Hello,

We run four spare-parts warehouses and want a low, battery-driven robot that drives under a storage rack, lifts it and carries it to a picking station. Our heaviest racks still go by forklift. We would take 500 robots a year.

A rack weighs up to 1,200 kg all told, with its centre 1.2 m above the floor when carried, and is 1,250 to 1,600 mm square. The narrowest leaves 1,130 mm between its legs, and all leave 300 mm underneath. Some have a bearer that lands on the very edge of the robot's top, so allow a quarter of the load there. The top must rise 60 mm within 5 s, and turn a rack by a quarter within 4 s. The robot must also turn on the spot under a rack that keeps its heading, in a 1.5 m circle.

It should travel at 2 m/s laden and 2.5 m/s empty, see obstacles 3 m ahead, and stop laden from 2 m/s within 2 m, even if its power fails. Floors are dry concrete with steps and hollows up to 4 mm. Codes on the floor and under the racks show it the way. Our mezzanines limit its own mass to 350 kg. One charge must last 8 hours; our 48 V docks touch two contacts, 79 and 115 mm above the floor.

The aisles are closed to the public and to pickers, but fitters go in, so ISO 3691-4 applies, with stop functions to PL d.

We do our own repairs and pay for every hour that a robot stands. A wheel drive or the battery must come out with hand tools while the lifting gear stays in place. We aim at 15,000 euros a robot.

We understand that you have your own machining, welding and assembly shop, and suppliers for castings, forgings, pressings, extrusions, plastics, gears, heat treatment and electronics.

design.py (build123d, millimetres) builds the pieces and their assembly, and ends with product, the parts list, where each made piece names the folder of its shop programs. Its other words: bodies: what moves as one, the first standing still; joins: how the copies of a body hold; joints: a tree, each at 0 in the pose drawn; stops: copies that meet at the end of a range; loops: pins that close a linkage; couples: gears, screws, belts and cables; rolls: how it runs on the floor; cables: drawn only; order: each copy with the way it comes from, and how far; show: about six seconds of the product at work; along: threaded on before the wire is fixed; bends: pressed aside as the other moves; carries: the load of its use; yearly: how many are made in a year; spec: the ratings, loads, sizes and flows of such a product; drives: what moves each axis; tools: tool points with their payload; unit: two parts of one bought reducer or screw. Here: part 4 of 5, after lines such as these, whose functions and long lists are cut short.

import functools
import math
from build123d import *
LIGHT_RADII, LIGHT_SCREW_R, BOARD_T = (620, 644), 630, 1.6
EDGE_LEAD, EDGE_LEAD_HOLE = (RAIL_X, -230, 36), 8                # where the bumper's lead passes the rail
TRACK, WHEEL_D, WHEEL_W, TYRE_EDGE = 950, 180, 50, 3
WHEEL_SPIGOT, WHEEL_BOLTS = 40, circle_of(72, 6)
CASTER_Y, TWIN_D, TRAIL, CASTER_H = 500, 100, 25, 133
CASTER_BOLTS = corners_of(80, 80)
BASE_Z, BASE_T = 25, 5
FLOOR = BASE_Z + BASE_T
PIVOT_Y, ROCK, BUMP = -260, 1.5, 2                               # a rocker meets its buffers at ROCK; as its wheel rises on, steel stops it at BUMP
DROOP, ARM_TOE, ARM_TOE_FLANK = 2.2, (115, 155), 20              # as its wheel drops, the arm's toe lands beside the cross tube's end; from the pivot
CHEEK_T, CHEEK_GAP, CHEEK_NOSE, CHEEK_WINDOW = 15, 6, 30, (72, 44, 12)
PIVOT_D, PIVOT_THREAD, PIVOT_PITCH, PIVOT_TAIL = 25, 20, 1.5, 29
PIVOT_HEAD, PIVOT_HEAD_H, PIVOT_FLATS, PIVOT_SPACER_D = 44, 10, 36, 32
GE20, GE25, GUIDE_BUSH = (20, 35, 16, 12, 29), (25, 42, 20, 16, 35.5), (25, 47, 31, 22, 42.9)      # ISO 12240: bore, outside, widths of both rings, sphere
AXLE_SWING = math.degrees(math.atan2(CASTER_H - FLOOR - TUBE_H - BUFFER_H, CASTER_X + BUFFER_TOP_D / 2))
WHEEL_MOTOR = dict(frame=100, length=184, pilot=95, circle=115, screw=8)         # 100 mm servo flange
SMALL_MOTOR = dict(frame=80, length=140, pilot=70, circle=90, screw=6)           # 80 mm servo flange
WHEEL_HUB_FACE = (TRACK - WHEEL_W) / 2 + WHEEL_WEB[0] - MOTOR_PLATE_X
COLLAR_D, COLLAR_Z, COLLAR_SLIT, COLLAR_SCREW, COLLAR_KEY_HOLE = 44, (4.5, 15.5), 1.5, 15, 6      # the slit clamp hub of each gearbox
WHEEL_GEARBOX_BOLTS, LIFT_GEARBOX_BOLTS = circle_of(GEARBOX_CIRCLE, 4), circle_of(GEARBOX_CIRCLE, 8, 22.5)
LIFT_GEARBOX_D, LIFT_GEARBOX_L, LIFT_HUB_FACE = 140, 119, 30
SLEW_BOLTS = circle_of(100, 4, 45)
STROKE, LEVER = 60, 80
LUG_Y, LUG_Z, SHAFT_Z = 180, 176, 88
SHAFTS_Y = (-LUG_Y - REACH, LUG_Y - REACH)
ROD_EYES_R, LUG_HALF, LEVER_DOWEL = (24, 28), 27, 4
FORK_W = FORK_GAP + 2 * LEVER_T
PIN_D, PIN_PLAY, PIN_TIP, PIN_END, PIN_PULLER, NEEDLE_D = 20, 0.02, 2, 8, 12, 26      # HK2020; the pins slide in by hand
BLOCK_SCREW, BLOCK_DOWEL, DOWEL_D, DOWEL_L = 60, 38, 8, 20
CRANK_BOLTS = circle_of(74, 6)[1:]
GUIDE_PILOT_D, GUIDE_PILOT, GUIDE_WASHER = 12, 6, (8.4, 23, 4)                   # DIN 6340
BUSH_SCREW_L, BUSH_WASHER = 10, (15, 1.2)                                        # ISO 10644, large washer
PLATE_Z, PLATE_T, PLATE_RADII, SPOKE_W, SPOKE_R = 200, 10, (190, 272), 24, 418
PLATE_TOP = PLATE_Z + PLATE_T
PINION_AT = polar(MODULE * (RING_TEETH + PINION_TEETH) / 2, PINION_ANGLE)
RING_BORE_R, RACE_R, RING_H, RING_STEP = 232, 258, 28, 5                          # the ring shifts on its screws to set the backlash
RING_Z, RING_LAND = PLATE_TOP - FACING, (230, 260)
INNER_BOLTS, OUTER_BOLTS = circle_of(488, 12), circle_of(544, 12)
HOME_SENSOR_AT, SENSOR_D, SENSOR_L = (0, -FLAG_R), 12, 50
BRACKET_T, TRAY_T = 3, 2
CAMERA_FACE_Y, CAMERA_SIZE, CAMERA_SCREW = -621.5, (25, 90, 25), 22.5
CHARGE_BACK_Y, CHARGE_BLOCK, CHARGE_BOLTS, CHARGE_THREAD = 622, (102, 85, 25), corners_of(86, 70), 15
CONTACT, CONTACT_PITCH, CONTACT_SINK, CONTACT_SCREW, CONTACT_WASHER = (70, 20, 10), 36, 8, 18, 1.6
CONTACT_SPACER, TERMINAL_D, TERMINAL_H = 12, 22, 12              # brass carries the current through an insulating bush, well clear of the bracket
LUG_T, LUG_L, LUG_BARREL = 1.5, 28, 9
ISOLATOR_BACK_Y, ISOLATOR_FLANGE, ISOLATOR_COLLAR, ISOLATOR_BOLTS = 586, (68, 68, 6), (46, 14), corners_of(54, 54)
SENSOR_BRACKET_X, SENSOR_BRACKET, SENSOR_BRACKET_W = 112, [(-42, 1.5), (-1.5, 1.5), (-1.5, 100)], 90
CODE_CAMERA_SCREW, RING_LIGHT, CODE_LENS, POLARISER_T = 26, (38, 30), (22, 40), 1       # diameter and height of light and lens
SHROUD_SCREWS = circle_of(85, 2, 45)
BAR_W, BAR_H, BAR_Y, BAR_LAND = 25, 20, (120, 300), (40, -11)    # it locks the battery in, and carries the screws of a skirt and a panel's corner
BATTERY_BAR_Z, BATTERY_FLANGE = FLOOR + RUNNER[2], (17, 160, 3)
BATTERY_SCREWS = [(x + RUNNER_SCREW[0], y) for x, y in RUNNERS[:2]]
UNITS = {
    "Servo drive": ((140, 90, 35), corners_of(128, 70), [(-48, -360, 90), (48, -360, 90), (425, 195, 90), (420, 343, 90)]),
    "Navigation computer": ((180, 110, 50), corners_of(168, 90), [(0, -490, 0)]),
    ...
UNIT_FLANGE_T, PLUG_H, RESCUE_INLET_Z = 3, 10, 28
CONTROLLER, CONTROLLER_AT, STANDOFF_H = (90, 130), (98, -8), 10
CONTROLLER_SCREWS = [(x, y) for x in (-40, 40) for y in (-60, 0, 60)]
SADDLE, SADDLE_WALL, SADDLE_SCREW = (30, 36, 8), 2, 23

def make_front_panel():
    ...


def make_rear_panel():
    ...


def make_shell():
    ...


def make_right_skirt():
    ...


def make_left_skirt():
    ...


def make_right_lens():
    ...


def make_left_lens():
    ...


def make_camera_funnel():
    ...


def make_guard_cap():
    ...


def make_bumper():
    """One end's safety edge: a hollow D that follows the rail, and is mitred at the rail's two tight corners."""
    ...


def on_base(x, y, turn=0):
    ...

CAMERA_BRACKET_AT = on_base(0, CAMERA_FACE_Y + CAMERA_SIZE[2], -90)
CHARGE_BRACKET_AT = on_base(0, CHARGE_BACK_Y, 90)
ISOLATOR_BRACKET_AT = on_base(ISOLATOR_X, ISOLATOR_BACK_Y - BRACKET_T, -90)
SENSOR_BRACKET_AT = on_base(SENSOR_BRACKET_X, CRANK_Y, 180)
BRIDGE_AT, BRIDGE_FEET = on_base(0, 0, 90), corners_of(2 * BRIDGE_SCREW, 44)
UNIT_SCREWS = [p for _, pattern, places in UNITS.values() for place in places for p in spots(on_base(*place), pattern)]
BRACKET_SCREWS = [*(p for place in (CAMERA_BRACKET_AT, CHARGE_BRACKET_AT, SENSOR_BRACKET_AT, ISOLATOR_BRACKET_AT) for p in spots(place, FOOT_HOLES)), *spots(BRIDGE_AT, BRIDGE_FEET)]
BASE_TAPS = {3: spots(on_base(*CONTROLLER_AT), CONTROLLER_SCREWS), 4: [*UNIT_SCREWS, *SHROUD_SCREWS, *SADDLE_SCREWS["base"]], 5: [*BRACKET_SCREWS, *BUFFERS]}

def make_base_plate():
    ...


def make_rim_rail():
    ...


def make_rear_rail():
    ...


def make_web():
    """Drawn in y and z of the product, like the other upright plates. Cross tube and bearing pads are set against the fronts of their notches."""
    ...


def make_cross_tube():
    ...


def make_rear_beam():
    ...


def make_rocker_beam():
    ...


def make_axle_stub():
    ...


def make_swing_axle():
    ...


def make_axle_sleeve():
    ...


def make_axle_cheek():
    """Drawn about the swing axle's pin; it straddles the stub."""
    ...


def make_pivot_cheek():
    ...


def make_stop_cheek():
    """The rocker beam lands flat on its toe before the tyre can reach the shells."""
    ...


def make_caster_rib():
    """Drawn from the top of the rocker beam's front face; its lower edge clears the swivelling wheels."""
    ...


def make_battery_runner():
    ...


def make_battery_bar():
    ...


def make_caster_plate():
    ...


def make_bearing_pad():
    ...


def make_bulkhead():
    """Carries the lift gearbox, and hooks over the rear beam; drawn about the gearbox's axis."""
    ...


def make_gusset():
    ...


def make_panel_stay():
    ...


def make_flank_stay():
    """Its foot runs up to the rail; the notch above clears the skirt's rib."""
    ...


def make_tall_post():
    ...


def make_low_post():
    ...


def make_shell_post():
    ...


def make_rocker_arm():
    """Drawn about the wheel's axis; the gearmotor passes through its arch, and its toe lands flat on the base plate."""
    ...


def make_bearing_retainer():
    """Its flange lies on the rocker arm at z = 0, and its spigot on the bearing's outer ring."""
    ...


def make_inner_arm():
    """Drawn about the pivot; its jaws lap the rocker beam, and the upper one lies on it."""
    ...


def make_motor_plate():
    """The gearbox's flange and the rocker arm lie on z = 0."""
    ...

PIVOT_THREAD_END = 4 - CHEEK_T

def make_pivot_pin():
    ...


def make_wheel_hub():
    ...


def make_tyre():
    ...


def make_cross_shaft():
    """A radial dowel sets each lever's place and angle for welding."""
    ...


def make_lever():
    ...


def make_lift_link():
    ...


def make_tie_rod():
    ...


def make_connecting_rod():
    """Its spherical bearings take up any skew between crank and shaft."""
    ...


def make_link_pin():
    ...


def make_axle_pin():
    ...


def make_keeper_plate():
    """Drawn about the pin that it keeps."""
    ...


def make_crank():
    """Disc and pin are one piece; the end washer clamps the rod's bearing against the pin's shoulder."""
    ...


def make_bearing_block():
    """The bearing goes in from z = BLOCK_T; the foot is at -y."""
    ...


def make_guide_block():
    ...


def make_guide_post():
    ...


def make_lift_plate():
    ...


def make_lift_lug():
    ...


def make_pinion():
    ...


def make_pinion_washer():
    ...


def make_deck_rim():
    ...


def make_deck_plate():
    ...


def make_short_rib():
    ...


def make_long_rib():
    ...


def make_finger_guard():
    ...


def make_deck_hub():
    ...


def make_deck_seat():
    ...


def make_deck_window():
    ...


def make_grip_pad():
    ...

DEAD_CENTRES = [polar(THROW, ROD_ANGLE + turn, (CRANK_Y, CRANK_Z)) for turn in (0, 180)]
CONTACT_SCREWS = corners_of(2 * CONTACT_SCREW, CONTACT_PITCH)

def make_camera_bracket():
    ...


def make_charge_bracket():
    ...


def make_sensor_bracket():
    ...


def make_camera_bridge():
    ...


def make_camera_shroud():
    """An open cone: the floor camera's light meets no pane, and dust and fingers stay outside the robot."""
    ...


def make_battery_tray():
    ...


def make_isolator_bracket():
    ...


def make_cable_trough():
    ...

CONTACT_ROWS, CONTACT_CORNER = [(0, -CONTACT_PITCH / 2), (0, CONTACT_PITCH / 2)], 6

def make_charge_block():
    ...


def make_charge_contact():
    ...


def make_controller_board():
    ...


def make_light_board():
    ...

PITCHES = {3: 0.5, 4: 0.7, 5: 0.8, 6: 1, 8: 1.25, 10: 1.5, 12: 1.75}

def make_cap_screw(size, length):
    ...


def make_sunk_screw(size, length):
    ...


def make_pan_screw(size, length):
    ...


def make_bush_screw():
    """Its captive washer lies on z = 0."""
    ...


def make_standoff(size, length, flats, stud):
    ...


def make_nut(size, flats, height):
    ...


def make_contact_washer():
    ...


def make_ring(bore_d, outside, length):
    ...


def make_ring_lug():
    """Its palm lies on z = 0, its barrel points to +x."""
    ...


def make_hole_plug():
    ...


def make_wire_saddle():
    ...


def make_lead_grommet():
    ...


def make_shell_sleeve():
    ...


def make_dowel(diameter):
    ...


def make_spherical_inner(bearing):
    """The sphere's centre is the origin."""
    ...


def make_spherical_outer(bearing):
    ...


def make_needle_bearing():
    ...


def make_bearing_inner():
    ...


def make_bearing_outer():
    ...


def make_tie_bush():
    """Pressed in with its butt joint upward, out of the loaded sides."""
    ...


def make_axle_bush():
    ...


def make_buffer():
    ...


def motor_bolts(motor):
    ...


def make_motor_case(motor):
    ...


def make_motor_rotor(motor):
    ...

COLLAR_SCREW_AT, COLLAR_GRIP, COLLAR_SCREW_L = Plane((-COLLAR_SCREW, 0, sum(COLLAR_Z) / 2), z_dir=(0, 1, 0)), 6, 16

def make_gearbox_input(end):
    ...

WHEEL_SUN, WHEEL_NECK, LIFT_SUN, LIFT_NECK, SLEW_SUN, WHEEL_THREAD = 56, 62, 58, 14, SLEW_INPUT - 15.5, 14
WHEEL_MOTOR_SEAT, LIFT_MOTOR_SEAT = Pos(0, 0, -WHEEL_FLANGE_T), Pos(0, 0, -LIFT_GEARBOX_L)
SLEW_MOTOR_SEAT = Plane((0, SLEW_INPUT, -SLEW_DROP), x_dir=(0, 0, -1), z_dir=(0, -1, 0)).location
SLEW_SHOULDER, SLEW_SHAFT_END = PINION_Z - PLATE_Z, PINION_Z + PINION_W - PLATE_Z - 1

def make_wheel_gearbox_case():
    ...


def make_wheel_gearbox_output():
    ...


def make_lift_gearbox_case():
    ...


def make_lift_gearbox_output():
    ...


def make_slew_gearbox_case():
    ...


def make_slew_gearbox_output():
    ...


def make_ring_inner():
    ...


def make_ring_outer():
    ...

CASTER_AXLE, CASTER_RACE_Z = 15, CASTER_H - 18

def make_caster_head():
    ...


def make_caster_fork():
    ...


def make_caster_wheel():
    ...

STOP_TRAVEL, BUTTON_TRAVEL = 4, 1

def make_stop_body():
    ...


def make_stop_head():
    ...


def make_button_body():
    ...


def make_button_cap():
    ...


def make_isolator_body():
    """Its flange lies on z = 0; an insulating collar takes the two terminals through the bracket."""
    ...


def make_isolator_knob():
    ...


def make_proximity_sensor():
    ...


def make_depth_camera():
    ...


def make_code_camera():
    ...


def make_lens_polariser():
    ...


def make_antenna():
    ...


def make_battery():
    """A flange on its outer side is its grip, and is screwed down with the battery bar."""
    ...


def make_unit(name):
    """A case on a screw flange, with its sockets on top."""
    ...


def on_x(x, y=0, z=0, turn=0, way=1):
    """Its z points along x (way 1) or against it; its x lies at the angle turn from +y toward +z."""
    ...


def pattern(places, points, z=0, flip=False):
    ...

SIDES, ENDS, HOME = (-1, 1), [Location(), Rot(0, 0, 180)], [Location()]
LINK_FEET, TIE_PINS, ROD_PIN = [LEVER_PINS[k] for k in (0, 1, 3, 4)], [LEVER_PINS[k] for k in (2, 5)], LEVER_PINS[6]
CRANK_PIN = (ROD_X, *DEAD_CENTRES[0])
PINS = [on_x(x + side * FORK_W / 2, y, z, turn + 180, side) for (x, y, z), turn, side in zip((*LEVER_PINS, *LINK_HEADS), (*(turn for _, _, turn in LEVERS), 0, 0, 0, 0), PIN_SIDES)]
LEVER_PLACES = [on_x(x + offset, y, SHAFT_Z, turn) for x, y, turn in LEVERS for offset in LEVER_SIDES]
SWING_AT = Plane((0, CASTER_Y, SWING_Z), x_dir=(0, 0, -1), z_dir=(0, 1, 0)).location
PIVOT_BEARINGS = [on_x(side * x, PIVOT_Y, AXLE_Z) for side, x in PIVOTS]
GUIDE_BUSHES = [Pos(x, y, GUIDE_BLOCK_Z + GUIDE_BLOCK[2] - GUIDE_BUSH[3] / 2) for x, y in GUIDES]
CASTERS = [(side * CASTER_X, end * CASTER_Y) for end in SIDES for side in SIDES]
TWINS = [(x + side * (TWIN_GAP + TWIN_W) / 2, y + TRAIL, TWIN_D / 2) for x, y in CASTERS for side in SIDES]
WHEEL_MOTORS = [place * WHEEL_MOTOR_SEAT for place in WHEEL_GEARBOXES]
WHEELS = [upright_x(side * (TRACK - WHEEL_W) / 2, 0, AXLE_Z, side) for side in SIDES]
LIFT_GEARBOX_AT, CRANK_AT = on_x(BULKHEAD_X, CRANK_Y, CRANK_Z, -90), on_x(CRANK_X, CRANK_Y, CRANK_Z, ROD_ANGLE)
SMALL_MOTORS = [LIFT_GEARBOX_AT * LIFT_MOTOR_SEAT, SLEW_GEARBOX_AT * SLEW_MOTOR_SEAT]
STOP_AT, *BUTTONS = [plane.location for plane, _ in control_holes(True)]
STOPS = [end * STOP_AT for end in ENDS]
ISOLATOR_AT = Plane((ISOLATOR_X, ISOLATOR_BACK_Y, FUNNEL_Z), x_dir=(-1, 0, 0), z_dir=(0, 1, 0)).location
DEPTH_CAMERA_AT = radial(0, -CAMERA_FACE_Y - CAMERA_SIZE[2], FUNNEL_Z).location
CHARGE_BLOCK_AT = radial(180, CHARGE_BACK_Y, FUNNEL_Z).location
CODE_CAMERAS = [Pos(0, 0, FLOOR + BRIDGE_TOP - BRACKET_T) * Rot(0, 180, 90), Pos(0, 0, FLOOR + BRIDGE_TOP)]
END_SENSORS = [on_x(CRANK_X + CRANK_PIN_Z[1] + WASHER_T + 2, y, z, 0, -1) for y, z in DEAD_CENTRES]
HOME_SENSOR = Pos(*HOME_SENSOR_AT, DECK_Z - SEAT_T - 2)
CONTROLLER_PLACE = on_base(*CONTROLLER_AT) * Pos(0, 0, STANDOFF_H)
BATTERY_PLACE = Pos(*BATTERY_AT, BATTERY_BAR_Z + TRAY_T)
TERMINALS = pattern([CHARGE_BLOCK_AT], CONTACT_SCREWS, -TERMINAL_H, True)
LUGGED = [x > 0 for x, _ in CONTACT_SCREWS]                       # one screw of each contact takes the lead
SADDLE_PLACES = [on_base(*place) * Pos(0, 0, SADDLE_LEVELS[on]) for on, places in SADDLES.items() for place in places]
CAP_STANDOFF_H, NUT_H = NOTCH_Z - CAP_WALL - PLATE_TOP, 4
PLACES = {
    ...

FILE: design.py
    "Isolator screw": pattern([ISOLATOR_AT], ISOLATOR_BOLTS, ISOLATOR_FLANGE[2]),
    # electrics
    **{name: [on_base(*place) for place in places] for name, (_, _, places) in UNITS.items()},
    "Unit screw": pattern(HOME, UNIT_SCREWS, FLOOR + UNIT_FLANGE_T),
    "Wire saddle": SADDLE_PLACES,
    "Saddle screw": pattern(SADDLE_PLACES, [(SADDLE_SCREW, 0)], UNIT_FLANGE_T),
    "Lead grommet": [on_x(EDGE_LEAD[0], end * -EDGE_LEAD[1], EDGE_LEAD[2], 0, -1) for end in SIDES],
    "Battery": [BATTERY_PLACE],
    "Battery bar": [ENDS[1] * Pos(0, 0, BATTERY_BAR_Z)],
    "Battery screw": pattern(HOME, BATTERY_SCREWS, BATTERY_BAR_Z + BAR_H + BATTERY_FLANGE[2]),
    "Controller board": [CONTROLLER_PLACE],
    "Board standoff": pattern(HOME, BASE_TAPS[3], FLOOR),
    "Board screw": pattern([CONTROLLER_PLACE], CONTROLLER_SCREWS, BOARD_T),
    "Camera bracket": [CAMERA_BRACKET_AT],
    "Charge bracket": [CHARGE_BRACKET_AT],
    "Isolator bracket": [ISOLATOR_BRACKET_AT],
    "Sensor bracket": [SENSOR_BRACKET_AT],
    "Camera shroud": [on_base(0, 0)],
    "Shroud screw": pattern(HOME, SHROUD_SCREWS, FLOOR + UNIT_FLANGE_T),
    "Camera bridge": [BRIDGE_AT],
    "Bracket screw": pattern(HOME, BRACKET_SCREWS, FLOOR + BRACKET_T),
    "Depth camera": [DEPTH_CAMERA_AT],
    "Depth camera screw": pattern([DEPTH_CAMERA_AT], [(0, side * CAMERA_SCREW) for side in SIDES], -BRACKET_T, True),
    "Code camera": CODE_CAMERAS,
    "Code camera screw": pattern(CODE_CAMERAS, [(side * CODE_CAMERA_SCREW, 0) for side in SIDES], 3),
    "Light polariser": [CODE_CAMERAS[1] * Pos(0, 0, RING_LIGHT[1])],
    "Lens polariser": [CODE_CAMERAS[1] * Pos(0, 0, CODE_LENS[1]) * Rot(0, 0, 90)],      # crossed with the light's: it shuts out what the deck window mirrors
    "Charge block": [CHARGE_BLOCK_AT],
    "Charge block screw": pattern([CHARGE_BLOCK_AT], CHARGE_BOLTS, -BRACKET_T, True),
    "Charge contact": pattern([CHARGE_BLOCK_AT], CONTACT_ROWS, CHARGE_BLOCK[2] - CONTACT_SINK),
    "Contact spacer": pattern([CHARGE_BLOCK_AT], CONTACT_SCREWS, -TERMINAL_H),
    "Terminal bush": pattern([CHARGE_BLOCK_AT], CONTACT_SCREWS, -TERMINAL_H),
    "Ring lug": [place for place, lugged in zip(TERMINALS, LUGGED) if lugged],
    "Contact washer": [place * Pos(0, 0, LUG_T * lugged) for place, lugged in zip(TERMINALS, LUGGED)],
    "Contact screw": [place * Pos(0, 0, LUG_T * lugged + CONTACT_WASHER) for place, lugged in zip(TERMINALS, LUGGED)],
    "Proximity sensor": [*END_SENSORS, HOME_SENSOR],
    "Sensor nut": [*(on_x(x, y, z) for y, z in DEAD_CENTRES for x in (SENSOR_BRACKET_X - NUT_H, SENSOR_BRACKET_X + BRACKET_T)), *(Pos(*HOME_SENSOR_AT, z) for z in (PLATE_TOP, PLATE_Z - NUT_H))]}


def placed(name, piece):
    return [place * piece for place in PLACES[name]]


if __name__ == "__main__":
    assembly = Compound(children=[
        *placed("Base plate", make_base_plate()),  # Base plate
        *placed("Rim rail", make_rim_rail()),  # Rim rail
        *placed("Rear rail", make_rear_rail()),  # Rear rail
        *placed("Web", make_web()),  # Web
        *placed("Cross tube", make_cross_tube()),  # Cross tube
        *placed("Rear beam", make_rear_beam()),  # Rear beam
        *placed("Pivot cheek", make_pivot_cheek()),  # Pivot cheek
        *placed("Stop cheek", make_stop_cheek()),  # Stop cheek
        *placed("Axle stub", make_axle_stub()),  # Axle stub
        *placed("Axle cheek", make_axle_cheek()),  # Axle cheek
        *placed("Cable trough", make_cable_trough()),  # Cable trough
        *placed("Caster plate", make_caster_plate()),  # Caster plate
        *placed("Bearing pad", make_bearing_pad()),  # Bearing pad
        *placed("Bulkhead", make_bulkhead()),  # Bulkhead
        *placed("Gusset", make_gusset()),  # Gusset
        *placed("Panel stay", make_panel_stay()),  # Panel stay
        *placed("Flank stay", make_flank_stay()),  # Flank stay
        *placed("Tall post", make_tall_post()),  # Tall post
        *placed("Low post", make_low_post()),  # Low post
        *placed("Shell post", make_shell_post()),  # Shell post
        *placed("Post screw", make_sunk_screw(6, 20)),  # Post screw
        *placed("Battery runner", make_battery_runner()),  # Battery runner
        *placed("Battery tray", make_battery_tray()),  # Battery tray
        *placed("Buffer", make_buffer()),  # Buffer
        *placed("Buffer screw", make_cap_screw(5, 8)),  # Buffer screw
        *placed("Rocker arm", make_rocker_arm()),  # Rocker arm
        *placed("Inner arm", make_inner_arm()),  # Inner arm
        *placed("Rocker beam", make_rocker_beam()),  # Rocker beam
        *placed("Caster rib", make_caster_rib()),  # Caster rib
        *placed("Pivot bearing inner", make_spherical_inner(GE25)),  # Pivot bearing inner
        *placed("Pivot bearing outer", make_spherical_outer(GE25)),  # Pivot bearing outer
        *placed("Bearing retainer", make_bearing_retainer()),  # Bearing retainer
        *placed("Retainer screw", make_sunk_screw(4, 12)),  # Retainer screw
        *placed("Pivot spacer", make_ring(PIVOT_D + 0.1, PIVOT_SPACER_D, CHEEK_GAP)),  # Pivot spacer
        *placed("Pivot pin", make_pivot_pin()),  # Pivot pin
        *placed("Pivot nut", make_nut(PIVOT_THREAD, 30, 10)),  # Pivot nut
        *placed("Swing axle", make_swing_axle()),  # Swing axle
        *placed("Axle sleeve", make_axle_sleeve()),  # Axle sleeve
        *placed("Axle bush", make_axle_bush()),  # Axle bush
        *placed("Axle pin", make_axle_pin()),  # Axle pin
        *placed("Motor plate", make_motor_plate()),  # Motor plate
        *placed("Motor plate screw", make_cap_screw(10, 35)),  # Motor plate screw
        *placed("Motor plate dowel", make_dowel(DOWEL_D)),  # Motor plate dowel
        *placed("Wheel gearbox", make_wheel_gearbox_case()),  # Wheel gearbox
        *placed("Wheel gearbox output", make_wheel_gearbox_output()),  # Wheel gearbox output
        *placed("Wheel gearbox input", make_gearbox_input(WHEEL_SUN)),  # Wheel gearbox input

        *placed("Wheel gearbox clamp screw", make_cap_screw(5, COLLAR_SCREW_L)),  # Wheel gearbox clamp screw
        *placed("Wheel gearbox screw", make_cap_screw(8, 30)),  # Wheel gearbox screw
        *placed("Wheel motor", make_motor_case(WHEEL_MOTOR)),  # Wheel motor
        *placed("Wheel motor rotor", make_motor_rotor(WHEEL_MOTOR)),  # Wheel motor rotor
        *placed("Wheel motor screw", make_cap_screw(8, 20)),  # Wheel motor screw
        *placed("Wheel hub", make_wheel_hub()),  # Wheel hub
        *placed("Tyre", make_tyre()),  # Tyre
        *placed("Wheel screw", make_cap_screw(8, 20)),  # Wheel screw
        *placed("Caster head", make_caster_head()),  # Caster head
        *placed("Caster fork", make_caster_fork()),  # Caster fork
        *placed("Caster wheel", make_caster_wheel()),  # Caster wheel
        *placed("Caster screw", make_cap_screw(8, 20)),  # Caster screw
        *placed("Lift gearbox", make_lift_gearbox_case()),  # Lift gearbox
        *placed("Lift gearbox output", make_lift_gearbox_output()),  # Lift gearbox output
        *placed("Lift gearbox input", make_gearbox_input(LIFT_SUN)),  # Lift gearbox input
        *placed("Lift gearbox clamp screw", make_cap_screw(5, COLLAR_SCREW_L)),  # Lift gearbox clamp screw
        *placed("Lift gearbox screw", make_cap_screw(8, 30)),  # Lift gearbox screw
        *placed("Servo motor", make_motor_case(SMALL_MOTOR)),  # Servo motor
        *placed("Servo motor rotor", make_motor_rotor(SMALL_MOTOR)),  # Servo motor rotor
        *placed("Servo motor screw", make_cap_screw(6, 20)),  # Servo motor screw
        *placed("Crank", make_crank()),  # Crank
        *placed("Crank bearing inner", make_spherical_inner(GE25)),  # Crank bearing inner
        *placed("Crank bearing outer", make_spherical_outer(GE25)),  # Crank bearing outer
        *placed("Crank washer", make_pinion_washer()),  # Crank washer
        *placed("Crank pin screw", make_sunk_screw(6, 20)),  # Crank pin screw
        *placed("Crank screw", make_cap_screw(10, 20)),  # Crank screw
        *placed("Cross shaft", make_cross_shaft()),  # Cross shaft
        *placed("Lever", make_lever()),  # Lever
        *placed("Lever dowel", make_dowel(LEVER_DOWEL)),  # Lever dowel
        *placed("Bearing inner", make_bearing_inner()),  # Bearing inner
        *placed("Bearing outer", make_bearing_outer()),  # Bearing outer
        *placed("Bearing block", make_bearing_block()),  # Bearing block
        *placed("Dowel", make_dowel(DOWEL_D)),  # Dowel
        *placed("Bearing block screw", make_cap_screw(12, 45)),  # Bearing block screw
        *placed("Lift link", make_lift_link()),  # Lift link
        *placed("Tie rod", make_tie_rod()),  # Tie rod
        *placed("Connecting rod", make_connecting_rod()),  # Connecting rod
        *placed("Rod bearing inner", make_spherical_inner(GE20)),  # Rod bearing inner
        *placed("Rod bearing outer", make_spherical_outer(GE20)),  # Rod bearing outer
        *placed("Needle bearing", make_needle_bearing()),  # Needle bearing
        *placed("Tie rod bush", make_tie_bush()),  # Tie rod bush
        *placed("Link pin", make_link_pin()),  # Link pin
        *placed("Keeper plate", make_keeper_plate()),  # Keeper plate
        *placed("Keeper screw", make_cap_screw(6, 12)),  # Keeper screw
        *placed("Guide block", make_guide_block()),  # Guide block
        *placed("Guide bush", make_spherical_inner(GUIDE_BUSH)),  # Guide bush
        *placed("Guide bush shell", make_spherical_outer(GUIDE_BUSH)),  # Guide bush shell
        *placed("Guide bush screw", make_bush_screw()),  # Guide bush screw
        *placed("Guide block screw", make_cap_screw(8, 70)),  # Guide block screw
        *placed("Guide post", make_guide_post()),  # Guide post
        *placed("Guide post washer", make_ring(*GUIDE_WASHER)),  # Guide post washer
        *placed("Guide post screw", make_cap_screw(8, 25)),  # Guide post screw
        *placed("Lift plate", make_lift_plate()),  # Lift plate
        *placed("Lift lug", make_lift_lug()),  # Lift lug
        *placed("Slewing ring inner", make_ring_inner()),  # Slewing ring inner
        *placed("Slewing ring outer", make_ring_outer()),  # Slewing ring outer
        *placed("Slewing ring screw", make_cap_screw(8, 30)),  # Slewing ring screw
        *placed("Slew gearbox", make_slew_gearbox_case()),  # Slew gearbox
        *placed("Slew gearbox output", make_slew_gearbox_output()),  # Slew gearbox output
        *placed("Slew gearbox input", make_gearbox_input(SLEW_SUN)),  # Slew gearbox input
        *placed("Slew gearbox clamp screw", make_cap_screw(5, COLLAR_SCREW_L)),  # Slew gearbox clamp screw
        *placed("Slew gearbox screw", make_sunk_screw(6, 20)),  # Slew gearbox screw
        *placed("Pinion", make_pinion()),  # Pinion
        *placed("Pinion washer", make_pinion_washer()),  # Pinion washer
        *placed("Pinion screw", make_sunk_screw(6, 20)),  # Pinion screw
        *placed("Cap standoff", make_standoff(5, CAP_STANDOFF_H, 8, 8)),  # Cap standoff
        *placed("Guard cap", make_guard_cap()),  # Guard cap
        *placed("Cap screw", make_pan_screw(5, 10)),  # Cap screw
        *placed("Deck plate", make_deck_plate()),  # Deck plate
        *placed("Deck rim", make_deck_rim()),  # Deck rim
        *placed("Deck hub", make_deck_hub()),  # Deck hub
        *placed("Short rib", make_short_rib()),  # Short rib
        *placed("Long rib", make_long_rib()),  # Long rib
        *placed("Finger guard", make_finger_guard()),  # Finger guard
        *placed("Deck seat", make_deck_seat()),  # Deck seat
        *placed("Deck screw", make_cap_screw(8, 20)),  # Deck screw
        *placed("Deck window", make_deck_window()),  # Deck window
        *placed("Hole plug", make_hole_plug()),  # Hole plug
        *placed("Grip pad", make_grip_pad()),  # Grip pad
        *placed("Bumper", make_bumper()),  # Bumper
        *placed("Front panel", make_front_panel()),  # Front panel
        *placed("Rear panel", make_rear_panel()),  # Rear panel
        *placed("Right skirt", make_right_skirt()),  # Right skirt
        *placed("Left skirt", make_left_skirt()),  # Left skirt
        *placed("Cover screw", make_pan_screw(5, 10)),  # Cover screw
        *placed("Shell", make_shell()),  # Shell
        *placed("Shell sleeve", make_shell_sleeve()),  # Shell sleeve
        *placed("Shell screw", make_cap_screw(6, 16)),  # Shell screw
        *placed("Right lens", make_right_lens()),  # Right lens
        *placed("Left lens", make_left_lens()),  # Left lens
        *placed("Light board", make_light_board()),  # Light board
        *placed("Light screw", make_pan_screw(2.9, 13)),  # Light screw
        *placed("Antenna", make_antenna()),  # Antenna
        *placed("Antenna screw", make_pan_screw(2.9, 9.5)),  # Antenna screw
        *placed("Camera funnel", make_camera_funnel()),  # Camera funnel
        *placed("Funnel screw", make_pan_screw(2.9, 9.5)),  # Funnel screw
        *placed("Stop button", make_stop_body()),  # Stop button
        *placed("Stop button head", make_stop_head()),  # Stop button head
        *placed("Stop button nut", make_nut(22, 27, NUT_H)),  # Stop button nut
        *placed("Push button", make_button_body()),  # Push button
        *placed("Push button cap", make_button_cap()),  # Push button cap
        *placed("Push button nut", make_nut(19, 22, 3)),  # Push button nut
        *placed("Isolator", make_isolator_body()),  # Isolator
        *placed("Isolator knob", make_isolator_knob()),  # Isolator knob
        *placed("Isolator screw", make_cap_screw(5, 10)),  # Isolator screw
        *placed("Servo drive", make_unit("Servo drive")),  # Servo drive
        *placed("Navigation computer", make_unit("Navigation computer")),  # Navigation computer
        *placed("Converter", make_unit("Converter")),  # Converter
        *placed("Rescue socket", make_unit("Rescue socket")),  # Rescue socket
        *placed("Safety relay", make_unit("Safety relay")),  # Safety relay
        *placed("Contactor", make_unit("Contactor")),  # Contactor
        *placed("Fuse block", make_unit("Fuse block")),  # Fuse block
        *placed("Charge fuse", make_unit("Charge fuse")),  # Charge fuse
        *placed("Braking resistor", make_unit("Braking resistor")),  # Braking resistor
        *placed("Speaker", make_unit("Speaker")),  # Speaker
        *placed("Unit screw", make_cap_screw(4, 8)),  # Unit screw
        *placed("Wire saddle", make_wire_saddle()),  # Wire saddle
        *placed("Saddle screw", make_cap_screw(4, 8)),  # Saddle screw
        *placed("Lead grommet", make_lead_grommet()),  # Lead grommet
        *placed("Battery", make_battery()),  # Battery
        *placed("Battery bar", make_battery_bar()),  # Battery bar
        *placed("Battery screw", make_cap_screw(6, 35)),  # Battery screw
        *placed("Controller board", make_controller_board()),  # Controller board
        *placed("Board standoff", make_standoff(3, STANDOFF_H, 5.5, BASE_T)),  # Board standoff
        *placed("Board screw", make_cap_screw(3, 6)),  # Board screw
        *placed("Camera bracket", make_camera_bracket()),  # Camera bracket
        *placed("Charge bracket", make_charge_bracket()),  # Charge bracket
        *placed("Isolator bracket", make_isolator_bracket()),  # Isolator bracket
        *placed("Sensor bracket", make_sensor_bracket()),  # Sensor bracket
        *placed("Camera shroud", make_camera_shroud()),  # Camera shroud
        *placed("Shroud screw", make_cap_screw(4, 8)),  # Shroud screw
        *placed("Camera bridge", make_camera_bridge()),  # Camera bridge
        *placed("Bracket screw", make_cap_screw(5, 8)),  # Bracket screw
        *placed("Depth camera", make_depth_camera()),  # Depth camera
        *placed("Depth camera screw", make_cap_screw(3, 8)),  # Depth camera screw
        *placed("Code camera", make_code_camera()),  # Code camera
        *placed("Code camera screw", make_cap_screw(3, 6)),  # Code camera screw
        *placed("Light polariser", make_ring(CODE_LENS[0] + 0.4, RING_LIGHT[0], POLARISER_T)),  # Light polariser
        *placed("Lens polariser", make_lens_polariser()),  # Lens polariser
        *placed("Charge block", make_charge_block()),  # Charge block
        *placed("Charge block screw", make_cap_screw(5, 16)),  # Charge block screw
        *placed("Charge contact", make_charge_contact()),  # Charge contact
        *placed("Contact spacer", make_ring(6.4, CONTACT_SPACER, CHARGE_BLOCK[2] - CONTACT_SINK + TERMINAL_H)),  # Contact spacer
        *placed("Terminal bush", make_ring(CONTACT_SPACER + 0.2, TERMINAL_D, TERMINAL_H)),  # Terminal bush
        *placed("Ring lug", make_ring_lug()),  # Ring lug
        *placed("Contact washer", make_contact_washer()),  # Contact washer
        *placed("Contact screw", make_cap_screw(6, 40)),  # Contact screw
        *placed("Proximity sensor", make_proximity_sensor()),  # Proximity sensor
        *placed("Sensor nut", make_nut(SENSOR_D, 17, NUT_H)),  # Sensor nut
    ])


# ======== The product ========

def copies(name, *numbers):
    """The names of a piece's copies: all, or those with these numbers."""
    return [f"{name}-{n}" for n in numbers or range(1, len(PLACES[name]) + 1)]


def every(*names):
    return [copy for name in names for copy in copies(name)]


def share(name, k, parts):
    """The k-th of equal shares of a piece's copies, counted from 1."""
    each = len(PLACES[name]) // parts
    return copies(name)[each * (k - 1):each * k]


def point(place, x=0, y=0, z=0):
    return list((place * Pos(x, y, z)).position)


def way(place, x=0, y=0, z=1):
    return list(Vector(point(place, x, y, z)) - place.position)


def thread(male, size, start, end, pitch=None):
    return {"male": male, "d": size, "pitch": pitch or PITCHES[size], "from": list(start), "to": list(end)}


def tapped(size, points, start, end, place=Location()):
    return [thread(False, size, point(place, x, y, start), point(place, x, y, end)) for x, y in points]


def on_axis(male, size, start, end, pitch=None):
    return [thread(male, size, (0, 0, start), (0, 0, end), pitch)]


def made(material, finish, *names):
    return {name: {"folder": name.lower().replace(" ", "_"), "material": material, "finish": finish} for name in names}


def bought(title, finish, material, grams, threads=None):
    return {"bought": title, "finish": finish, "material": material, "grams": grams, **({"threads": threads} if threads else {})}


def screws(standard, *names, finish="zinc steel"):
    return {name: {"bought": standard, "finish": finish} for name in names}


X, Y, Z, BACK_X, BACK_Y, DOWN = [1, 0, 0], [0, 1, 0], [0, 0, 1], [-1, 0, 0], [0, -1, 0], [0, 0, -1]
S355, FRAME_PAINT, BLACK = "structural steel S355", "#3a3c40 paint", "#2b2b2b plastic"
WHEEL_SERVO = "servo motor 48 V 1.5 kW, 4.77 Nm, 3000 rpm, 100 mm flange, with 17-bit encoder and 24 V spring brake of 10 Nm, good for emergency stops of 5 kJ"
SMALL_SERVO = "servo motor 48 V 750 W, 2.39 Nm, 3000 rpm, 80 mm flange, with 24 V spring brake of 3.2 Nm and absolute encoder"
WHEEL_GEARS = "in-wheel planetary gearbox 10:1, 140 Nm, 7 kN on two taper roller bearings, lip seal"
LIFT_GEARS = "flange planetary gearbox 320:1, size 140, 550 Nm, 1000 Nm peak, 15 kN on two taper roller bearings"
SLEW_GEARS = "right-angle planetary gearbox 25:1, size 90, 130 Nm, with splined output shaft ISO 14 6 x 21 x 25"
SLEWING_RING = "four-point ball slewing ring, race 516, 144 outer teeth of module 4, greased and sealed"
CASTER = "twin-wheel swivel caster 100 x 28, polyurethane, 133 high, 500 kg"
BALL_BEARING = "deep-groove ball bearing 6207-2RS, 35 x 72 x 17"
SPHERICAL_20, SPHERICAL_25 = "maintenance-free spherical plain bearing GE20 UK, 20 x 35 x 16, 31 kN", "maintenance-free spherical plain bearing GE25 UK, 25 x 42 x 20, 51 kN"
SWIVEL_BUSH = "self-aligning plain bush 25 x 47 x 31 with PTFE-lined bore, for sliding shafts"
STOP_BUTTON, PUSH_BUTTON = "low-profile emergency stop, 22 mm mount, red 31 mm head on a yellow collar, two NC contacts", "flat black sealed pushbutton, 19 mm mount, two separate NO contacts, 24 V 2 A"
ISOLATOR = "battery isolator switch 60 V 250 A, four-screw flange, padlockable handle, shrouded M8 terminals"
BEARING_STEEL = "bearing steel 100Cr6"
COLLAR_THREAD = tapped(5, [(0, 0)], -COLLAR_SLIT / 2, COLLAR_GRIP - COLLAR_SCREW_L - 2, COLLAR_SCREW_AT.location)

pieces = {
    **made(S355, FRAME_PAINT, "Base plate", "Rim rail", "Rear rail", "Web", "Cross tube", "Rear beam", "Pivot cheek", "Stop cheek", "Axle stub", "Axle cheek", "Cable trough", "Caster plate", "Bearing pad",
           "Bulkhead", "Gusset", "Panel stay", "Flank stay", "Tall post", "Low post", "Battery runner", "Rocker arm", "Inner arm", "Rocker beam", "Caster rib", "Swing axle", "Axle sleeve", "Lift plate", "Lift lug"),
    **made(S355, "#303030 paint", "Deck plate", "Deck rim", "Deck hub", "Short rib", "Long rib", "Finger guard", "Deck seat"),
    **made(S355, "zinc steel", "Shell post", "Cross shaft", "Lever", "Lift link", "Tie rod", "Connecting rod"),
    **made(S355, FRAME_PAINT, "Battery tray"),
    **made(S355, "zinc steel", "Keeper plate", "Camera bracket", "Charge bracket", "Isolator bracket", "Sensor bracket", "Camera bridge"),
    **made("alloy steel 42CrMo4", "blackened steel", "Pivot pin", "Crank"),
    **made("case-hardening steel 16MnCr5", "bright steel", "Link pin", "Axle pin", "Pinion"),
    **made("steel C45", "blackened steel", "Pinion washer", "Bearing retainer"),
    "Crank washer": {"folder": "pinion_washer", "material": "steel C45", "finish": "blackened steel"},
    **made("steel C45", "bright steel", "Guide post"),
    **made("aluminium 6061-T6", "aluminium", "Bearing block", "Guide block", "Motor plate", "Battery bar"),
    **made("aluminium 6061-T6", "black anodised aluminium", "Wheel hub"),
    **made("TPU", "#383838 rubber", "Tyre"),                       # polyurethane, 95 Shore A
    **made("rubber NBR", "black rubber", "Grip pad"),
    **made("ABS", BLACK, "Front panel", "Rear panel", "Right skirt", "Left skirt", "Camera funnel", "Camera shroud", "Guard cap"),
    **made("ABS", "#c9cbce paint", "Shell"),
    **made("PC", "#08c8ff plastic", "Right lens", "Left lens"),
    **made("acrylic", "clear", "Deck window"),                     # cast sheet, which keeps the light's polarisation
    **made("acetal (POM)", BLACK, "Charge block"),
    **made("copper", "nickel", "Charge contact"),
    **made("FR4", "green", "Controller board", "Light board"),
    "Wheel motor": bought(WHEEL_SERVO, "black paint", "aluminium", 4300),
    "Wheel motor rotor": bought(WHEEL_SERVO, "bright steel", "steel", 1300),
    "Servo motor": bought(SMALL_SERVO, "black paint", "aluminium", 2400),
    "Servo motor rotor": bought(SMALL_SERVO, "bright steel", "steel", 700),
    "Wheel gearbox": bought(WHEEL_GEARS, "blackened steel", "steel", 2500, tapped(8, motor_bolts(WHEEL_MOTOR), 0, 12, WHEEL_MOTOR_SEAT)),
    "Wheel gearbox output": bought(WHEEL_GEARS, "bright steel", "steel", 2300, tapped(8, WHEEL_BOLTS, WHEEL_HUB_FACE, WHEEL_HUB_FACE - WHEEL_THREAD)),
    "Wheel gearbox input": bought(WHEEL_GEARS, "bright steel", "steel", 200, COLLAR_THREAD),
    "Lift gearbox": bought(LIFT_GEARS, "#8d9299 paint", "steel", 8500, tapped(8, LIFT_GEARBOX_BOLTS, 0, -18) + tapped(6, motor_bolts(SMALL_MOTOR), 0, 12, LIFT_MOTOR_SEAT)),
    "Lift gearbox output": bought(LIFT_GEARS, "bright steel", "steel", 3400, tapped(10, CRANK_BOLTS, LIFT_HUB_FACE, LIFT_HUB_FACE - 14)),
    "Lift gearbox input": bought(LIFT_GEARS, "bright steel", "steel", 210, COLLAR_THREAD),
    "Slew gearbox": bought(SLEW_GEARS, "#8d9299 paint", "aluminium", 3700, tapped(6, SLEW_BOLTS, 0, -14) + tapped(6, motor_bolts(SMALL_MOTOR), 0, 12, SLEW_MOTOR_SEAT)),
    "Slew gearbox output": bought(SLEW_GEARS, "bright steel", "steel", 1200, on_axis(False, 6, SLEW_SHAFT_END, SLEW_SHAFT_END - 18)),
    "Slew gearbox input": bought(SLEW_GEARS, "bright steel", "steel", 210, COLLAR_THREAD),
    **{f"{name} gearbox clamp screw": bought(gears, "blackened steel", "steel", 4, on_axis(True, 5, 0, -COLLAR_SCREW_L)) for name, gears in (("Wheel", WHEEL_GEARS), ("Lift", LIFT_GEARS), ("Slew", SLEW_GEARS))},
    "Slewing ring inner": bought(SLEWING_RING, "bright steel", "steel", 8400),
    "Slewing ring outer": bought(SLEWING_RING, "bright steel", "steel", 10300, tapped(8, OUTER_BOLTS, RING_H + RING_STEP, RING_H + RING_STEP - 15)),
    "Caster head": bought(CASTER, "zinc steel", "steel", 1100, tapped(8, CASTER_BOLTS, CASTER_H, CASTER_H - 10)),
    "Caster fork": bought(CASTER, "blackened steel", "steel", 950),
    "Caster wheel": bought(CASTER, "#383838 plastic", "polyurethane on aluminium", 400),
    "Bearing inner": bought(BALL_BEARING, "bright steel", BEARING_STEEL, 130),
    "Bearing outer": bought(BALL_BEARING, "bright steel", BEARING_STEEL, 160),
    "Needle bearing": bought("drawn cup needle bearing HK2020-2RS, 20 x 26 x 20, sealed and greased for life, 20 kN static", "bright steel", BEARING_STEEL, 24),
    **{f"{name} bearing inner": bought(SPHERICAL_25, "bright steel", BEARING_STEEL, 60) for name in ("Pivot", "Crank")},
    **{f"{name} bearing outer": bought(SPHERICAL_25, "bright steel", BEARING_STEEL, 55) for name in ("Pivot", "Crank")},
    "Rod bearing inner": bought(SPHERICAL_20, "bright steel", BEARING_STEEL, 32),
    "Rod bearing outer": bought(SPHERICAL_20, "bright steel", BEARING_STEEL, 30),
    "Guide bush": bought(SWIVEL_BUSH, "bright steel", "steel with PTFE lining", 165),
    "Guide bush shell": bought(SWIVEL_BUSH, "bright steel", "steel", 70),
    "Guide bush screw": bought("pan head screw M5 x 10 with captive washer 15 x 1.2, ISO 10644, with thread lock patch", "zinc steel", "steel", 4.3, on_axis(True, 5, 0, BUSH_WASHER[1] - BUSH_SCREW_L)),
    "Axle bush": bought("PTFE-lined collar bush PAF 20215, bore 20, outside 23", "tin-plated steel", "mild steel strip with sintered bronze and PTFE lining", 20),
    "Tie rod bush": bought("wrapped composite bush 20 x 23 x 20", "tin-plated steel", "mild steel strip with sintered bronze and PTFE lining", 15),
    "Pivot spacer": bought("ground spacer ring 25 x 32 x 6", "bright steel", "steel", 15),
    "Guide post washer": bought("hardened clamping washer DIN 6340 8.4 x 23 x 4", "blackened steel", "steel", 11),
    "Buffer": bought("rubber bumper 40 x 20 with moulded-in steel washer, screw hole M5", "black rubber", "rubber NR", 28),
    "Hole plug": {**bought("hole plug 16 mm, flat head 20, panel 0.8 to 3.2", "black plastic", "pa66", 1), "flexible": True},
    "Wire saddle": bought("locking wire saddle 30 x 36, screw mount M4", "white plastic", "pa66", 3),
    "Lead grommet": bought("push-in rubber cable bush for an 8 mm hole, bore 4.4", "black rubber", "rubber EPDM", 0.4),
    "Contact spacer": bought("round spacer 12 x 6.4 x 29, tinned brass", "brass", "brass", 20),
    "Terminal bush": bought("insulating spacer 22 x 12.2 x 12", "white plastic", "pa66", 3.5),
    "Ring lug": bought("tubular cable lug M6 for 16 mm2, with heat-shrink sleeve", "tin-plated copper", "copper", 8),
    "Pivot nut": {"bought": "ISO4035 M20x1.5"},
    "Shell sleeve": bought("headed compression limiter sleeve for M6, 9 x 4, head 13", "zinc steel", "steel", 1.7),
    "Contact washer": bought("large washer ISO 7093 6.4 x 18 x 1.6", "zinc steel", "steel", 2.8),
    "Cap standoff": bought("male-female hexagon standoff M5 x 27 + 8, steel", "zinc steel", "steel", 10, on_axis(True, 5, 0, -8) + on_axis(False, 5, CAP_STANDOFF_H, CAP_STANDOFF_H - 10)),
    "Board standoff": bought("male-female hexagon standoff M3 x 10 + 5, brass", "brass", "brass", 2.2, on_axis(True, 3, 0, -BASE_T) + on_axis(False, 3, STANDOFF_H, STANDOFF_H - 6)),
    "Bumper": bought("pressure-sensitive safety edge 24 x 14.5, EPDM, 8k2 end resistor, self-adhesive foot, made to length with two mitred and vulcanised active corners", "#303030 rubber", "rubber EPDM", 480),
    "Stop button": bought(STOP_BUTTON, "#ffd400 plastic", "pa6", 30, on_axis(True, 22, 0, -14, 1.5)),
    "Stop button head": bought(STOP_BUTTON, "#ff1c1c plastic", "pa6", 9),
    "Stop button nut": bought(STOP_BUTTON, "grey plastic", "pa6", 4, on_axis(False, 22, 0, NUT_H, 1.5)),
    "Push button": bought(PUSH_BUTTON, BLACK, "aluminium", 14, on_axis(True, 19, 0, -16, 1)),
    "Push button cap": bought(PUSH_BUTTON, BLACK, "aluminium", 3),
    "Push button nut": bought(PUSH_BUTTON, "nickel", "nickel brass", 4, on_axis(False, 19, 0, 3, 1)),
    "Isolator": bought(ISOLATOR, BLACK, "pa6", 340),
    "Isolator knob": bought(ISOLATOR, "red plastic", "pa6", 22),
    "Battery": bought("lithium-ion battery 48 V (14 prismatic NMC cells) 40 Ah, 2.0 kWh, 120 A, 250 A for 10 s, cased to order, with BMS protection, thermistors, fuse, precharge, "
                      "charge contactor output and CAN", "#27497a paint", "steel", 17000),
    "Rescue socket": bought("keyed two-pole inlet 24 V in a surface box, with 5 A fuse and blocking diode", "grey plastic", "pa6", 60),
    "Servo drive": bought("servo drive 48 V, 40 A, 120 A peak, CANopen with watchdog, with 24 V logic supply, soft start, two-channel safe torque off, ready contact, "
                          "brake switch with release input, and monitored 80 A chopper", "black anodised aluminium", "aluminium", 550),
    "Navigation computer": bought("fanless navigation computer 24 V 25 W with Wi-Fi, CAN and audio", "aluminium", "aluminium", 1100),
    "Converter": bought("DC-DC converter 48 V to 24 V, 240 W, with on-off button input, delayed switch-off and input-good contact", "aluminium", "aluminium", 400),
    "Safety relay": bought("programmable two-channel safety relay 24 V, PL d: 2 stop buttons, 2 edges 8k2, monitored reset, two-channel release input, 3 monitor inputs, contactor feedback, "
                           "STO output, 4 brake outputs and a release output", "yellow plastic", "pa6", 280),
    "Contactor": bought("DC contactor 250 A, 24 V coil with suppressor, mirror contact", BLACK, "pa6", 430),
    "Fuse block": bought("fuse block 60 V with negative bus: 160 A main, 2 x 80 A, 2 x 30 A, 10 A, slow", "grey plastic", "pa6", 480),
    "Charge fuse": bought("covered fuse holder 60 V with 80 A fuse", "grey plastic", "pa6", 90),
    "Braking resistor": bought("braking resistor 0.75 ohm 200 W, 5 kW for 2 s, aluminium case, with NC thermal switch 120 C and thermal fuse", "aluminium", "aluminium", 220),
    "Speaker": bought("loudspeaker 66 mm, 8 ohm, 5 W", BLACK, "steel", 130),
    "Depth camera": bought("infrared stereo depth camera, USB 5 V 3 W, 3 m range", BLACK, "aluminium", 75, tapped(3, [(0, side * CAMERA_SCREW) for side in SIDES], 0, 6)),
    "Code camera": bought("code-reading camera with ring light, IP65, USB 5 V 2 W", "black anodised aluminium", "aluminium", 90),
    "Light polariser": bought("self-adhesive linear polariser for a 38 mm ring light", "clear", "acetate", 1),
    "Lens polariser": bought("self-adhesive linear polariser for a 22 mm lens", "clear", "acetate", 0.5),
    "Antenna": bought("Wi-Fi strip antenna 2.4 and 5 GHz with lead", BLACK, "FR4", 8),
    "Proximity sensor": bought("inductive proximity sensor M12 x 1, 4 mm, PNP, 24 V", "nickel", "brass", 25, on_axis(True, SENSOR_D, 0, 4 - SENSOR_L, 1)),
    "Sensor nut": bought("sensor lock nut M12 x 1", "nickel", "brass", 3, on_axis(False, SENSOR_D, 0, NUT_H, 1)),
    **{name: {"bought": "ISO2338 8x20"} for name in ("Dowel", "Motor plate dowel")},
    "Lever dowel": {"bought": "ISO2338 4x20"},
    # Socket screws are of class 10.9 or better and, like the pivot nuts, get medium threadlocker; those that bear on plastic have a nylon patch instead.
    **screws("ISO4762 M12x45", "Bearing block screw"),
    **screws("ISO4762 M10x35", "Motor plate screw"),
    **screws("ISO4762 M10x20", "Crank screw"),
    **screws("ISO4762 M8x70", "Guide block screw"),
    **screws("ISO4762 M8x30", "Wheel gearbox screw", "Lift gearbox screw", "Slewing ring screw"),
    **screws("ISO4762 M8x25", "Guide post screw"),
    **screws("ISO4762 M8x20", "Wheel screw", finish="blackened steel"),
    **screws("ISO4762 M8x20", "Wheel motor screw", "Caster screw", "Deck screw"),
    **screws("ISO4762 M6x40", "Contact screw"),
    **screws("ISO4762 M6x35", "Battery screw"),
    **screws("ISO4762 M6x20", "Servo motor screw"),
    **screws("ISO4762 M6x16", "Shell screw"),
    **screws("ISO4762 M6x12", "Keeper screw"),
    **screws("ISO4762 M5x16", "Charge block screw"),
    **screws("ISO4762 M5x10", "Isolator screw"),
    **screws("ISO4762 M5x8", "Bracket screw", "Buffer screw"),
    **screws("ISO4762 M4x8", "Unit screw", "Saddle screw", "Shroud screw"),
    **screws("ISO4762 M3x8", "Depth camera screw"),
    **screws("ISO4762 M3x6", "Board screw", "Code camera screw"),
    **screws("ISO10642 M6x20", "Slew gearbox screw", "Pinion screw", "Crank pin screw", "Post screw"),
    **screws("ISO10642 M4x12", "Retainer screw"),
    **screws("ISO7045 M5x10", "Cover screw", "Cap screw", finish="blackened steel"),
    **screws("TAPPING 2.9x13", "Light screw"),
    **screws("TAPPING 2.9x9.5", "Antenna screw", "Funnel screw")}
pieces["Pivot pin"]["threads"] = on_axis(True, PIVOT_THREAD, -PIVOT_TAIL, PIVOT_THREAD_END, PIVOT_PITCH)

HANDS, END_NAMES = {1: "left", 2: "right"}, {1: "front", 2: "rear"}
LINK_PINS, TIE_PIN_NUMBERS = (1, 2, 4, 5), (3, 6)                 # the pins at the links' feet and in the tie rod
SHAFT_LEVERS, SHAFT_PINS = {1: range(1, 7), 2: range(7, 15)}, {1: (1, 2, 3), 2: (4, 5, 6, 7)}
SHAFT_NAMES = {1: "front shaft", 2: "rear shaft"}
DECK_WELDMENT = every("Deck plate", "Deck rim", "Deck hub", "Short rib", "Long rib", "Finger guard", "Deck seat")
INNER_PIVOTS, OUTER_PIVOTS = {1: 1, 2: 3}, {1: 2, 2: 4}


def kept(*numbers):
    """Link pins with their keeper plates and screws."""
    return [copy for name in ("Link pin", "Keeper plate", "Keeper screw") for copy in copies(name, *numbers)]


def of_side(k, *names):
    return [copy for name in names for copy in share(name, k, 2)]


bodies = {
    "frame": [],
    **{f"{hand} rocker": [*of_side(k, "Rocker arm", "Inner arm", "Rocker beam", "Caster rib", "Pivot bearing outer", "Bearing retainer", "Retainer screw", "Motor plate", "Motor plate screw",
                                   "Motor plate dowel", "Wheel gearbox", "Wheel gearbox screw", "Wheel motor", "Wheel motor screw"),
                          f"Pivot bearing inner-{INNER_PIVOTS[k]}", f"Caster plate-{k}", f"Caster head-{k}", *share("Caster screw", k, 4)] for k, hand in HANDS.items()},
    "swing axle": [*every("Swing axle", "Axle sleeve", "Axle bush"), *of_side(2, "Caster plate", "Caster head", "Caster screw")],
    **{f"{hand} wheel": [f"Wheel gearbox output-{k}", f"Wheel hub-{k}", f"Tyre-{k}", *share("Wheel screw", k, 2)] for k, hand in HANDS.items()},
    **{f"{hand} rotor": of_side(k, "Wheel motor rotor", "Wheel gearbox input", "Wheel gearbox clamp screw") for k, hand in HANDS.items()},
    **{f"swivel {k}": [f"Caster fork-{k}"] for k in range(1, 5)},
    **{f"caster wheel {k}": [f"Caster wheel-{k}"] for k in range(1, 9)},
    "crank": every("Lift gearbox output", "Crank", "Crank screw", "Crank bearing inner", "Crank washer", "Crank pin screw"),
    "lift rotor": ["Servo motor rotor-1", *every("Lift gearbox input", "Lift gearbox clamp screw")],
    "connecting rod": every("Connecting rod", "Crank bearing outer", "Rod bearing outer", "Rod bearing inner"),
    **{name: [f"Cross shaft-{k}", *copies("Lever", *SHAFT_LEVERS[k]), *copies("Lever dowel", *SHAFT_LEVERS[k]), *share("Bearing inner", k, 2), *kept(*SHAFT_PINS[k])] for k, name in SHAFT_NAMES.items()},
    "tie rod": every("Tie rod", "Tie rod bush"),
    **{f"link {k}": [f"Lift link-{k}", *copies("Needle bearing", k, k + 4)] for k in range(1, 5)},
    "lift": [*every("Lift plate", "Lift lug", "Guide post", "Guide post washer", "Guide post screw", "Slewing ring inner", "Slewing ring screw", "Slew gearbox", "Slew gearbox screw", "Cap standoff", "Guard cap", "Cap screw"),
             *kept(8, 9, 10, 11), "Servo motor-2", *share("Servo motor screw", 2, 2), "Proximity sensor-3", *copies("Sensor nut", 5, 6)],
    "deck": [*DECK_WELDMENT, *every("Slewing ring outer", "Deck screw", "Deck window", "Hole plug", "Grip pad")],
    "pinion": every("Slew gearbox output", "Pinion", "Pinion washer", "Pinion screw"),
    "slew rotor": ["Servo motor rotor-2", *every("Slew gearbox input", "Slew gearbox clamp screw")],
    **{f"{end} stop": [f"Stop button head-{k}"] for k, end in END_NAMES.items()},
    **{f"button {k}": [f"Push button cap-{k}"] for k in range(1, 4)},
    "isolator": ["Isolator knob-1"]}


def joined(how, first, others):
    return [[first, other, how] for other in others]


joins = [
    # MAG fillet welds; webs, stays and saddle posts are also plug-welded from below, and no bead lies between a bearing pad and its web
    *joined("weld", "Base plate-1", every("Rim rail", "Rear rail", "Web", "Cross tube", "Rear beam", "Axle stub", "Pivot cheek", "Stop cheek", "Bearing pad", "Bulkhead", "Gusset",
                                          "Panel stay", "Flank stay", "Tall post", "Low post", "Battery runner")),
    *([f"Web-{2 - k % 2}", f"Bearing pad-{k}", "weld"] for k in range(1, 5)), *([f"Web-{k}", f"Cable trough-{k}", "weld"] for k in HANDS),
    *joined("weld", "Cross tube-1", every("Web", "Pivot cheek", "Stop cheek")),
    *joined("weld", "Rear beam-1", every("Web", "Bulkhead", "Axle stub")),
    *joined("weld", "Axle stub-1", every("Axle cheek")),
    *joined("weld", "Bulkhead-1", every("Gusset")),
    *joined("weld", "Battery tray-1", every("Battery runner")),
    *(join for k in HANDS for join in joined("weld", f"Rocker beam-{k}", [*of_side(k, "Rocker arm", "Inner arm", "Caster rib"), f"Caster plate-{k}"])),
    *(join for k in HANDS for join in joined("weld", f"Caster plate-{k}", of_side(k, "Caster rib"))),
    *joined("weld", "Swing axle-1", ["Axle sleeve-1", *copies("Caster plate", 3, 4)]),
    *(join for k in SHAFT_NAMES for join in joined("weld", f"Cross shaft-{k}", copies("Lever", *SHAFT_LEVERS[k]))),
    *joined("weld", "Lift plate-1", every("Lift lug")),
    *joined("weld", "Deck plate-1", every("Deck rim", "Deck hub", "Short rib", "Long rib", "Finger guard")),
    *joined("weld", "Deck hub-1", every("Short rib", "Long rib")),
    *joined("weld", "Deck seat-1", every("Short rib", "Long rib")),
    *([f"Deck rim-{1 + (point(place, x=1)[1] > place.position.Y)}", copy, "weld"] for name in ("Short rib", "Long rib") for copy, place in zip(copies(name), PLACES[name])),
    # bearings, bushes and pins
    *(join for k in HANDS for join in joined("press", f"Rocker arm-{k}", [f"Pivot bearing outer-{OUTER_PIVOTS[k]}", *of_side(k, "Motor plate dowel")])),
    *([f"Inner arm-{k}", f"Pivot bearing outer-{INNER_PIVOTS[k]}", "press"] for k in HANDS),
    *joined("press", "Axle sleeve-1", every("Axle bush")),
    *([f"Guide block-{k}", f"Guide bush shell-{k}", "press"] for k in HANDS),
    *(join for k in SHAFT_NAMES for join in joined("press", f"Cross shaft-{k}", [*share("Bearing inner", k, 2), *copies("Lever dowel", *SHAFT_LEVERS[k])])),
    *(join for k in range(1, 5) for join in joined("press", f"Bearing pad-{k}", share("Dowel", k, 4))),
    *(join for k in range(1, 5) for join in joined("press", f"Lift link-{k}", copies("Needle bearing", k, k + 4))),
    *joined("press", "Tie rod-1", every("Tie rod bush")),
    *joined("press", "Connecting rod-1", every("Crank bearing outer", "Rod bearing outer")),
    # each gearbox's input hub is a slit collar; a key through the hole in the case draws it onto the motor's keyed shaft
    *([hub, rotor, "clamp"] for hub, rotor in zip(every("Wheel gearbox input", "Lift gearbox input", "Slew gearbox input"), every("Wheel motor rotor", "Servo motor rotor"))),
    *([f"Tyre-{k}", f"Wheel hub-{k}", "overmould"] for k in HANDS),
    ["Bumper-1", "Rim rail-1", "glue"], ["Bumper-2", "Rear rail-1", "glue"],
    ["Deck window-1", "Deck hub-1", "glue"], *joined("glue", "Code camera-2", every("Light polariser", "Lens polariser")),
    *joined("glue", "Deck plate-1", every("Grip pad")),
    ["Lead grommet-1", "Rim rail-1", "press"], ["Lead grommet-2", "Rear rail-1", "press"],
    *joined("snap", "Deck plate-1", every("Hole plug"))]


def hinge(name, on, at, axis=X, **more):
    return {"name": name, "type": "hinge", "on": on, "moves": name, "at": list(at), "axis": axis, **more}


def slide(name, on, at, axis, travel, **more):
    return {"name": name, "type": "slide", "on": on, "moves": name, "at": list(at), "axis": axis, "range": [0, travel], **more}

joints = [
    # rockers and swing axle move only over an uneven floor
    *(hinge(f"{hand} rocker", "frame", point(PIVOT_BEARINGS[OUTER_PIVOTS[k] - 1]), range=[-DROOP, BUMP], holds_by="load") for k, hand in HANDS.items()),
    hinge("swing axle", "frame", point(SWING_AT), Y, range=[-AXLE_SWING, AXLE_SWING], holds_by="load"),
    *(hinge(f"{hand} wheel", f"{hand} rocker", point(WHEELS[k - 1], z=WHEEL_W / 2)) for k, hand in HANDS.items()),
    *(hinge(f"{hand} rotor", f"{hand} rocker", point(WHEEL_MOTORS[k - 1])) for k, hand in HANDS.items()),
    *(hinge(f"swivel {k}", f"{HANDS[k]} rocker" if y < 0 else "swing axle", (x, y, CASTER_RACE_Z - 2), Z) for k, (x, y) in enumerate(CASTERS, 1)),
    *(hinge(f"caster wheel {k}", f"swivel {(k + 1) // 2}", at) for k, at in enumerate(TWINS, 1)),
    hinge("crank", "frame", point(CRANK_AT), range=[0, 180]),
    hinge("lift rotor", "frame", point(SMALL_MOTORS[0])),
    hinge("connecting rod", "crank", CRANK_PIN),
    *(hinge(name, "frame", (0, SHAFTS_Y[k - 1], SHAFT_Z)) for k, name in SHAFT_NAMES.items()),
    hinge("tie rod", "rear shaft", TIE_PINS[1]),
    slide("lift", "frame", point(GUIDE_BUSHES[1]), Z, STROKE),
    *(hinge(f"link {k}", SHAFT_NAMES[(k + 1) // 2], at) for k, at in enumerate(LINK_FEET, 1)),
    hinge("deck", "lift", (0, 0, RING_Z + RING_H / 2), Z),
    hinge("pinion", "lift", (*PINION_AT, PLATE_Z), Z),
    hinge("slew rotor", "lift", point(SMALL_MOTORS[1]), Y),
    *(slide(f"{end} stop", "frame", point(STOPS[k - 1]), way(STOPS[k - 1], z=-1), STOP_TRAVEL, holds_by=[f"Stop button head-{k}", f"Stop button-{k}"]) for k, end in END_NAMES.items()),      # each latches, and is pulled to release
    *(slide(f"button {k}", "frame", point(place), way(place, z=-1), BUTTON_TRAVEL, holds_by="hand") for k, place in enumerate(BUTTONS, 1)),      # each returns by its own spring
    hinge("isolator", "frame", point(ISOLATOR_AT), way(ISOLATOR_AT), range=[0, 90], holds_by=["Isolator knob-1", "Isolator-1"])]


def put(names, source=Z, travel=250):
    return {"put": names if isinstance(names, list) else [names], "from": source, "travel": travel}


def lowered(names, shift):
    """Lowered beside its place, then pushed home."""
    return {"put": names, "path": [list(shift), [0, 0, 200]]}


def group(name, *steps):
    return {"group": name, "steps": list(steps)}


def one_by_one(names, source=Z, travel=250):
    return [put(name, source, travel) for name in names]


def link_group(bar, bearings):
    return group(bar, put(bar), put(bearings, X, 30))


def keeper(n, place, onward=()):
    """A keeper plate slides into its pin's slot and is screwed on."""
    return [{"put": [f"Keeper plate-{n}"], "path": [way(place, 4.5, 0, 0), way(place, z=12)]}, {"put": [f"Keeper screw-{n}"], "path": [way(place, z=13), *onward]}]


OUT_FORWARD = [[0, -90, 0], [0, 0, 200]]                          # the rest of the way, for pins and screws that lie under something
PIN_WAYS = {**{n: [[0, 100, 0]] for n in LINK_PINS}, 8: OUT_FORWARD, 9: OUT_FORWARD, 10: [[85, 0, 0], *OUT_FORWARD], 11: [[0, 0, 10], *OUT_FORWARD]}


def pinned(*numbers):
    """A link pin is pushed in by hand from its keeper's side."""
    return [step for n in numbers for step in ({"put": [f"Link pin-{n}"], "path": [way(PINS[n - 1], z=FORK_W + PIN_TIP + 1), *PIN_WAYS.get(n, [])]},
                                               *keeper(n, PINS[n - 1], OUT_FORWARD if n in (6, 10, 11) else ()))]


def spherical(name, k=1):
    return [f"{name} inner-{k}", f"{name} outer-{k}"]


def shaft_group(k):
    """The levers slide on from the ends, the inner ones first, and are doweled and welded; then links, bearings and blocks go on."""
    levers = sorted(SHAFT_LEVERS[k], key=lambda n: abs(LEVER_PLACES[n - 1].position.X))
    ends = [(2 * k - 1, BACK_X), (2 * k, X)]
    return group(SHAFT_NAMES[k], put(f"Cross shaft-{k}"),
                 *(step for n in levers for step in (put(f"Lever-{n}", X if LEVER_PLACES[n - 1].position.X > 0 else BACK_X, 160), put(f"Lever dowel-{n}", way(LEVER_PLACES[n - 1], -1, 0, 0), DOWEL_L + 2))),
                 *(put(f"@Lift link-{n}") for n, _ in ends), *pinned(*LINK_PINS[2 * k - 2:2 * k]),
                 *(step for n, out in ends for step in (put([f"Bearing inner-{n}", f"Bearing outer-{n}"], out, 30), put(f"Bearing block-{n}", out, 30))))


def gearbox_parts(name, k=1):
    return [f"{name} gearbox{part}-{k}" for part in ("", " output", " input", " clamp screw")]


def caster_parts(k):
    return [f"Caster head-{k}", f"Caster fork-{k}", *share("Caster wheel", k, 4)]


def screwed(names):
    """Each screw comes in along its own axis; those that point the same way share a step."""
    ways = {}
    for copy in names:
        name, number = copy.rsplit("-", 1)
        ways.setdefault(tuple(round(v, 4) + 0.0 for v in way(PLACES[name][int(number) - 1])), []).append(copy)
    length = float(pieces[name]["bought"].rsplit("x", 1)[1])
    return [put(same, list(source), length + 1) for source, same in ways.items()]


OUTWARD, INWARD = {1: BACK_X, 2: X}, {1: X, 2: BACK_X}
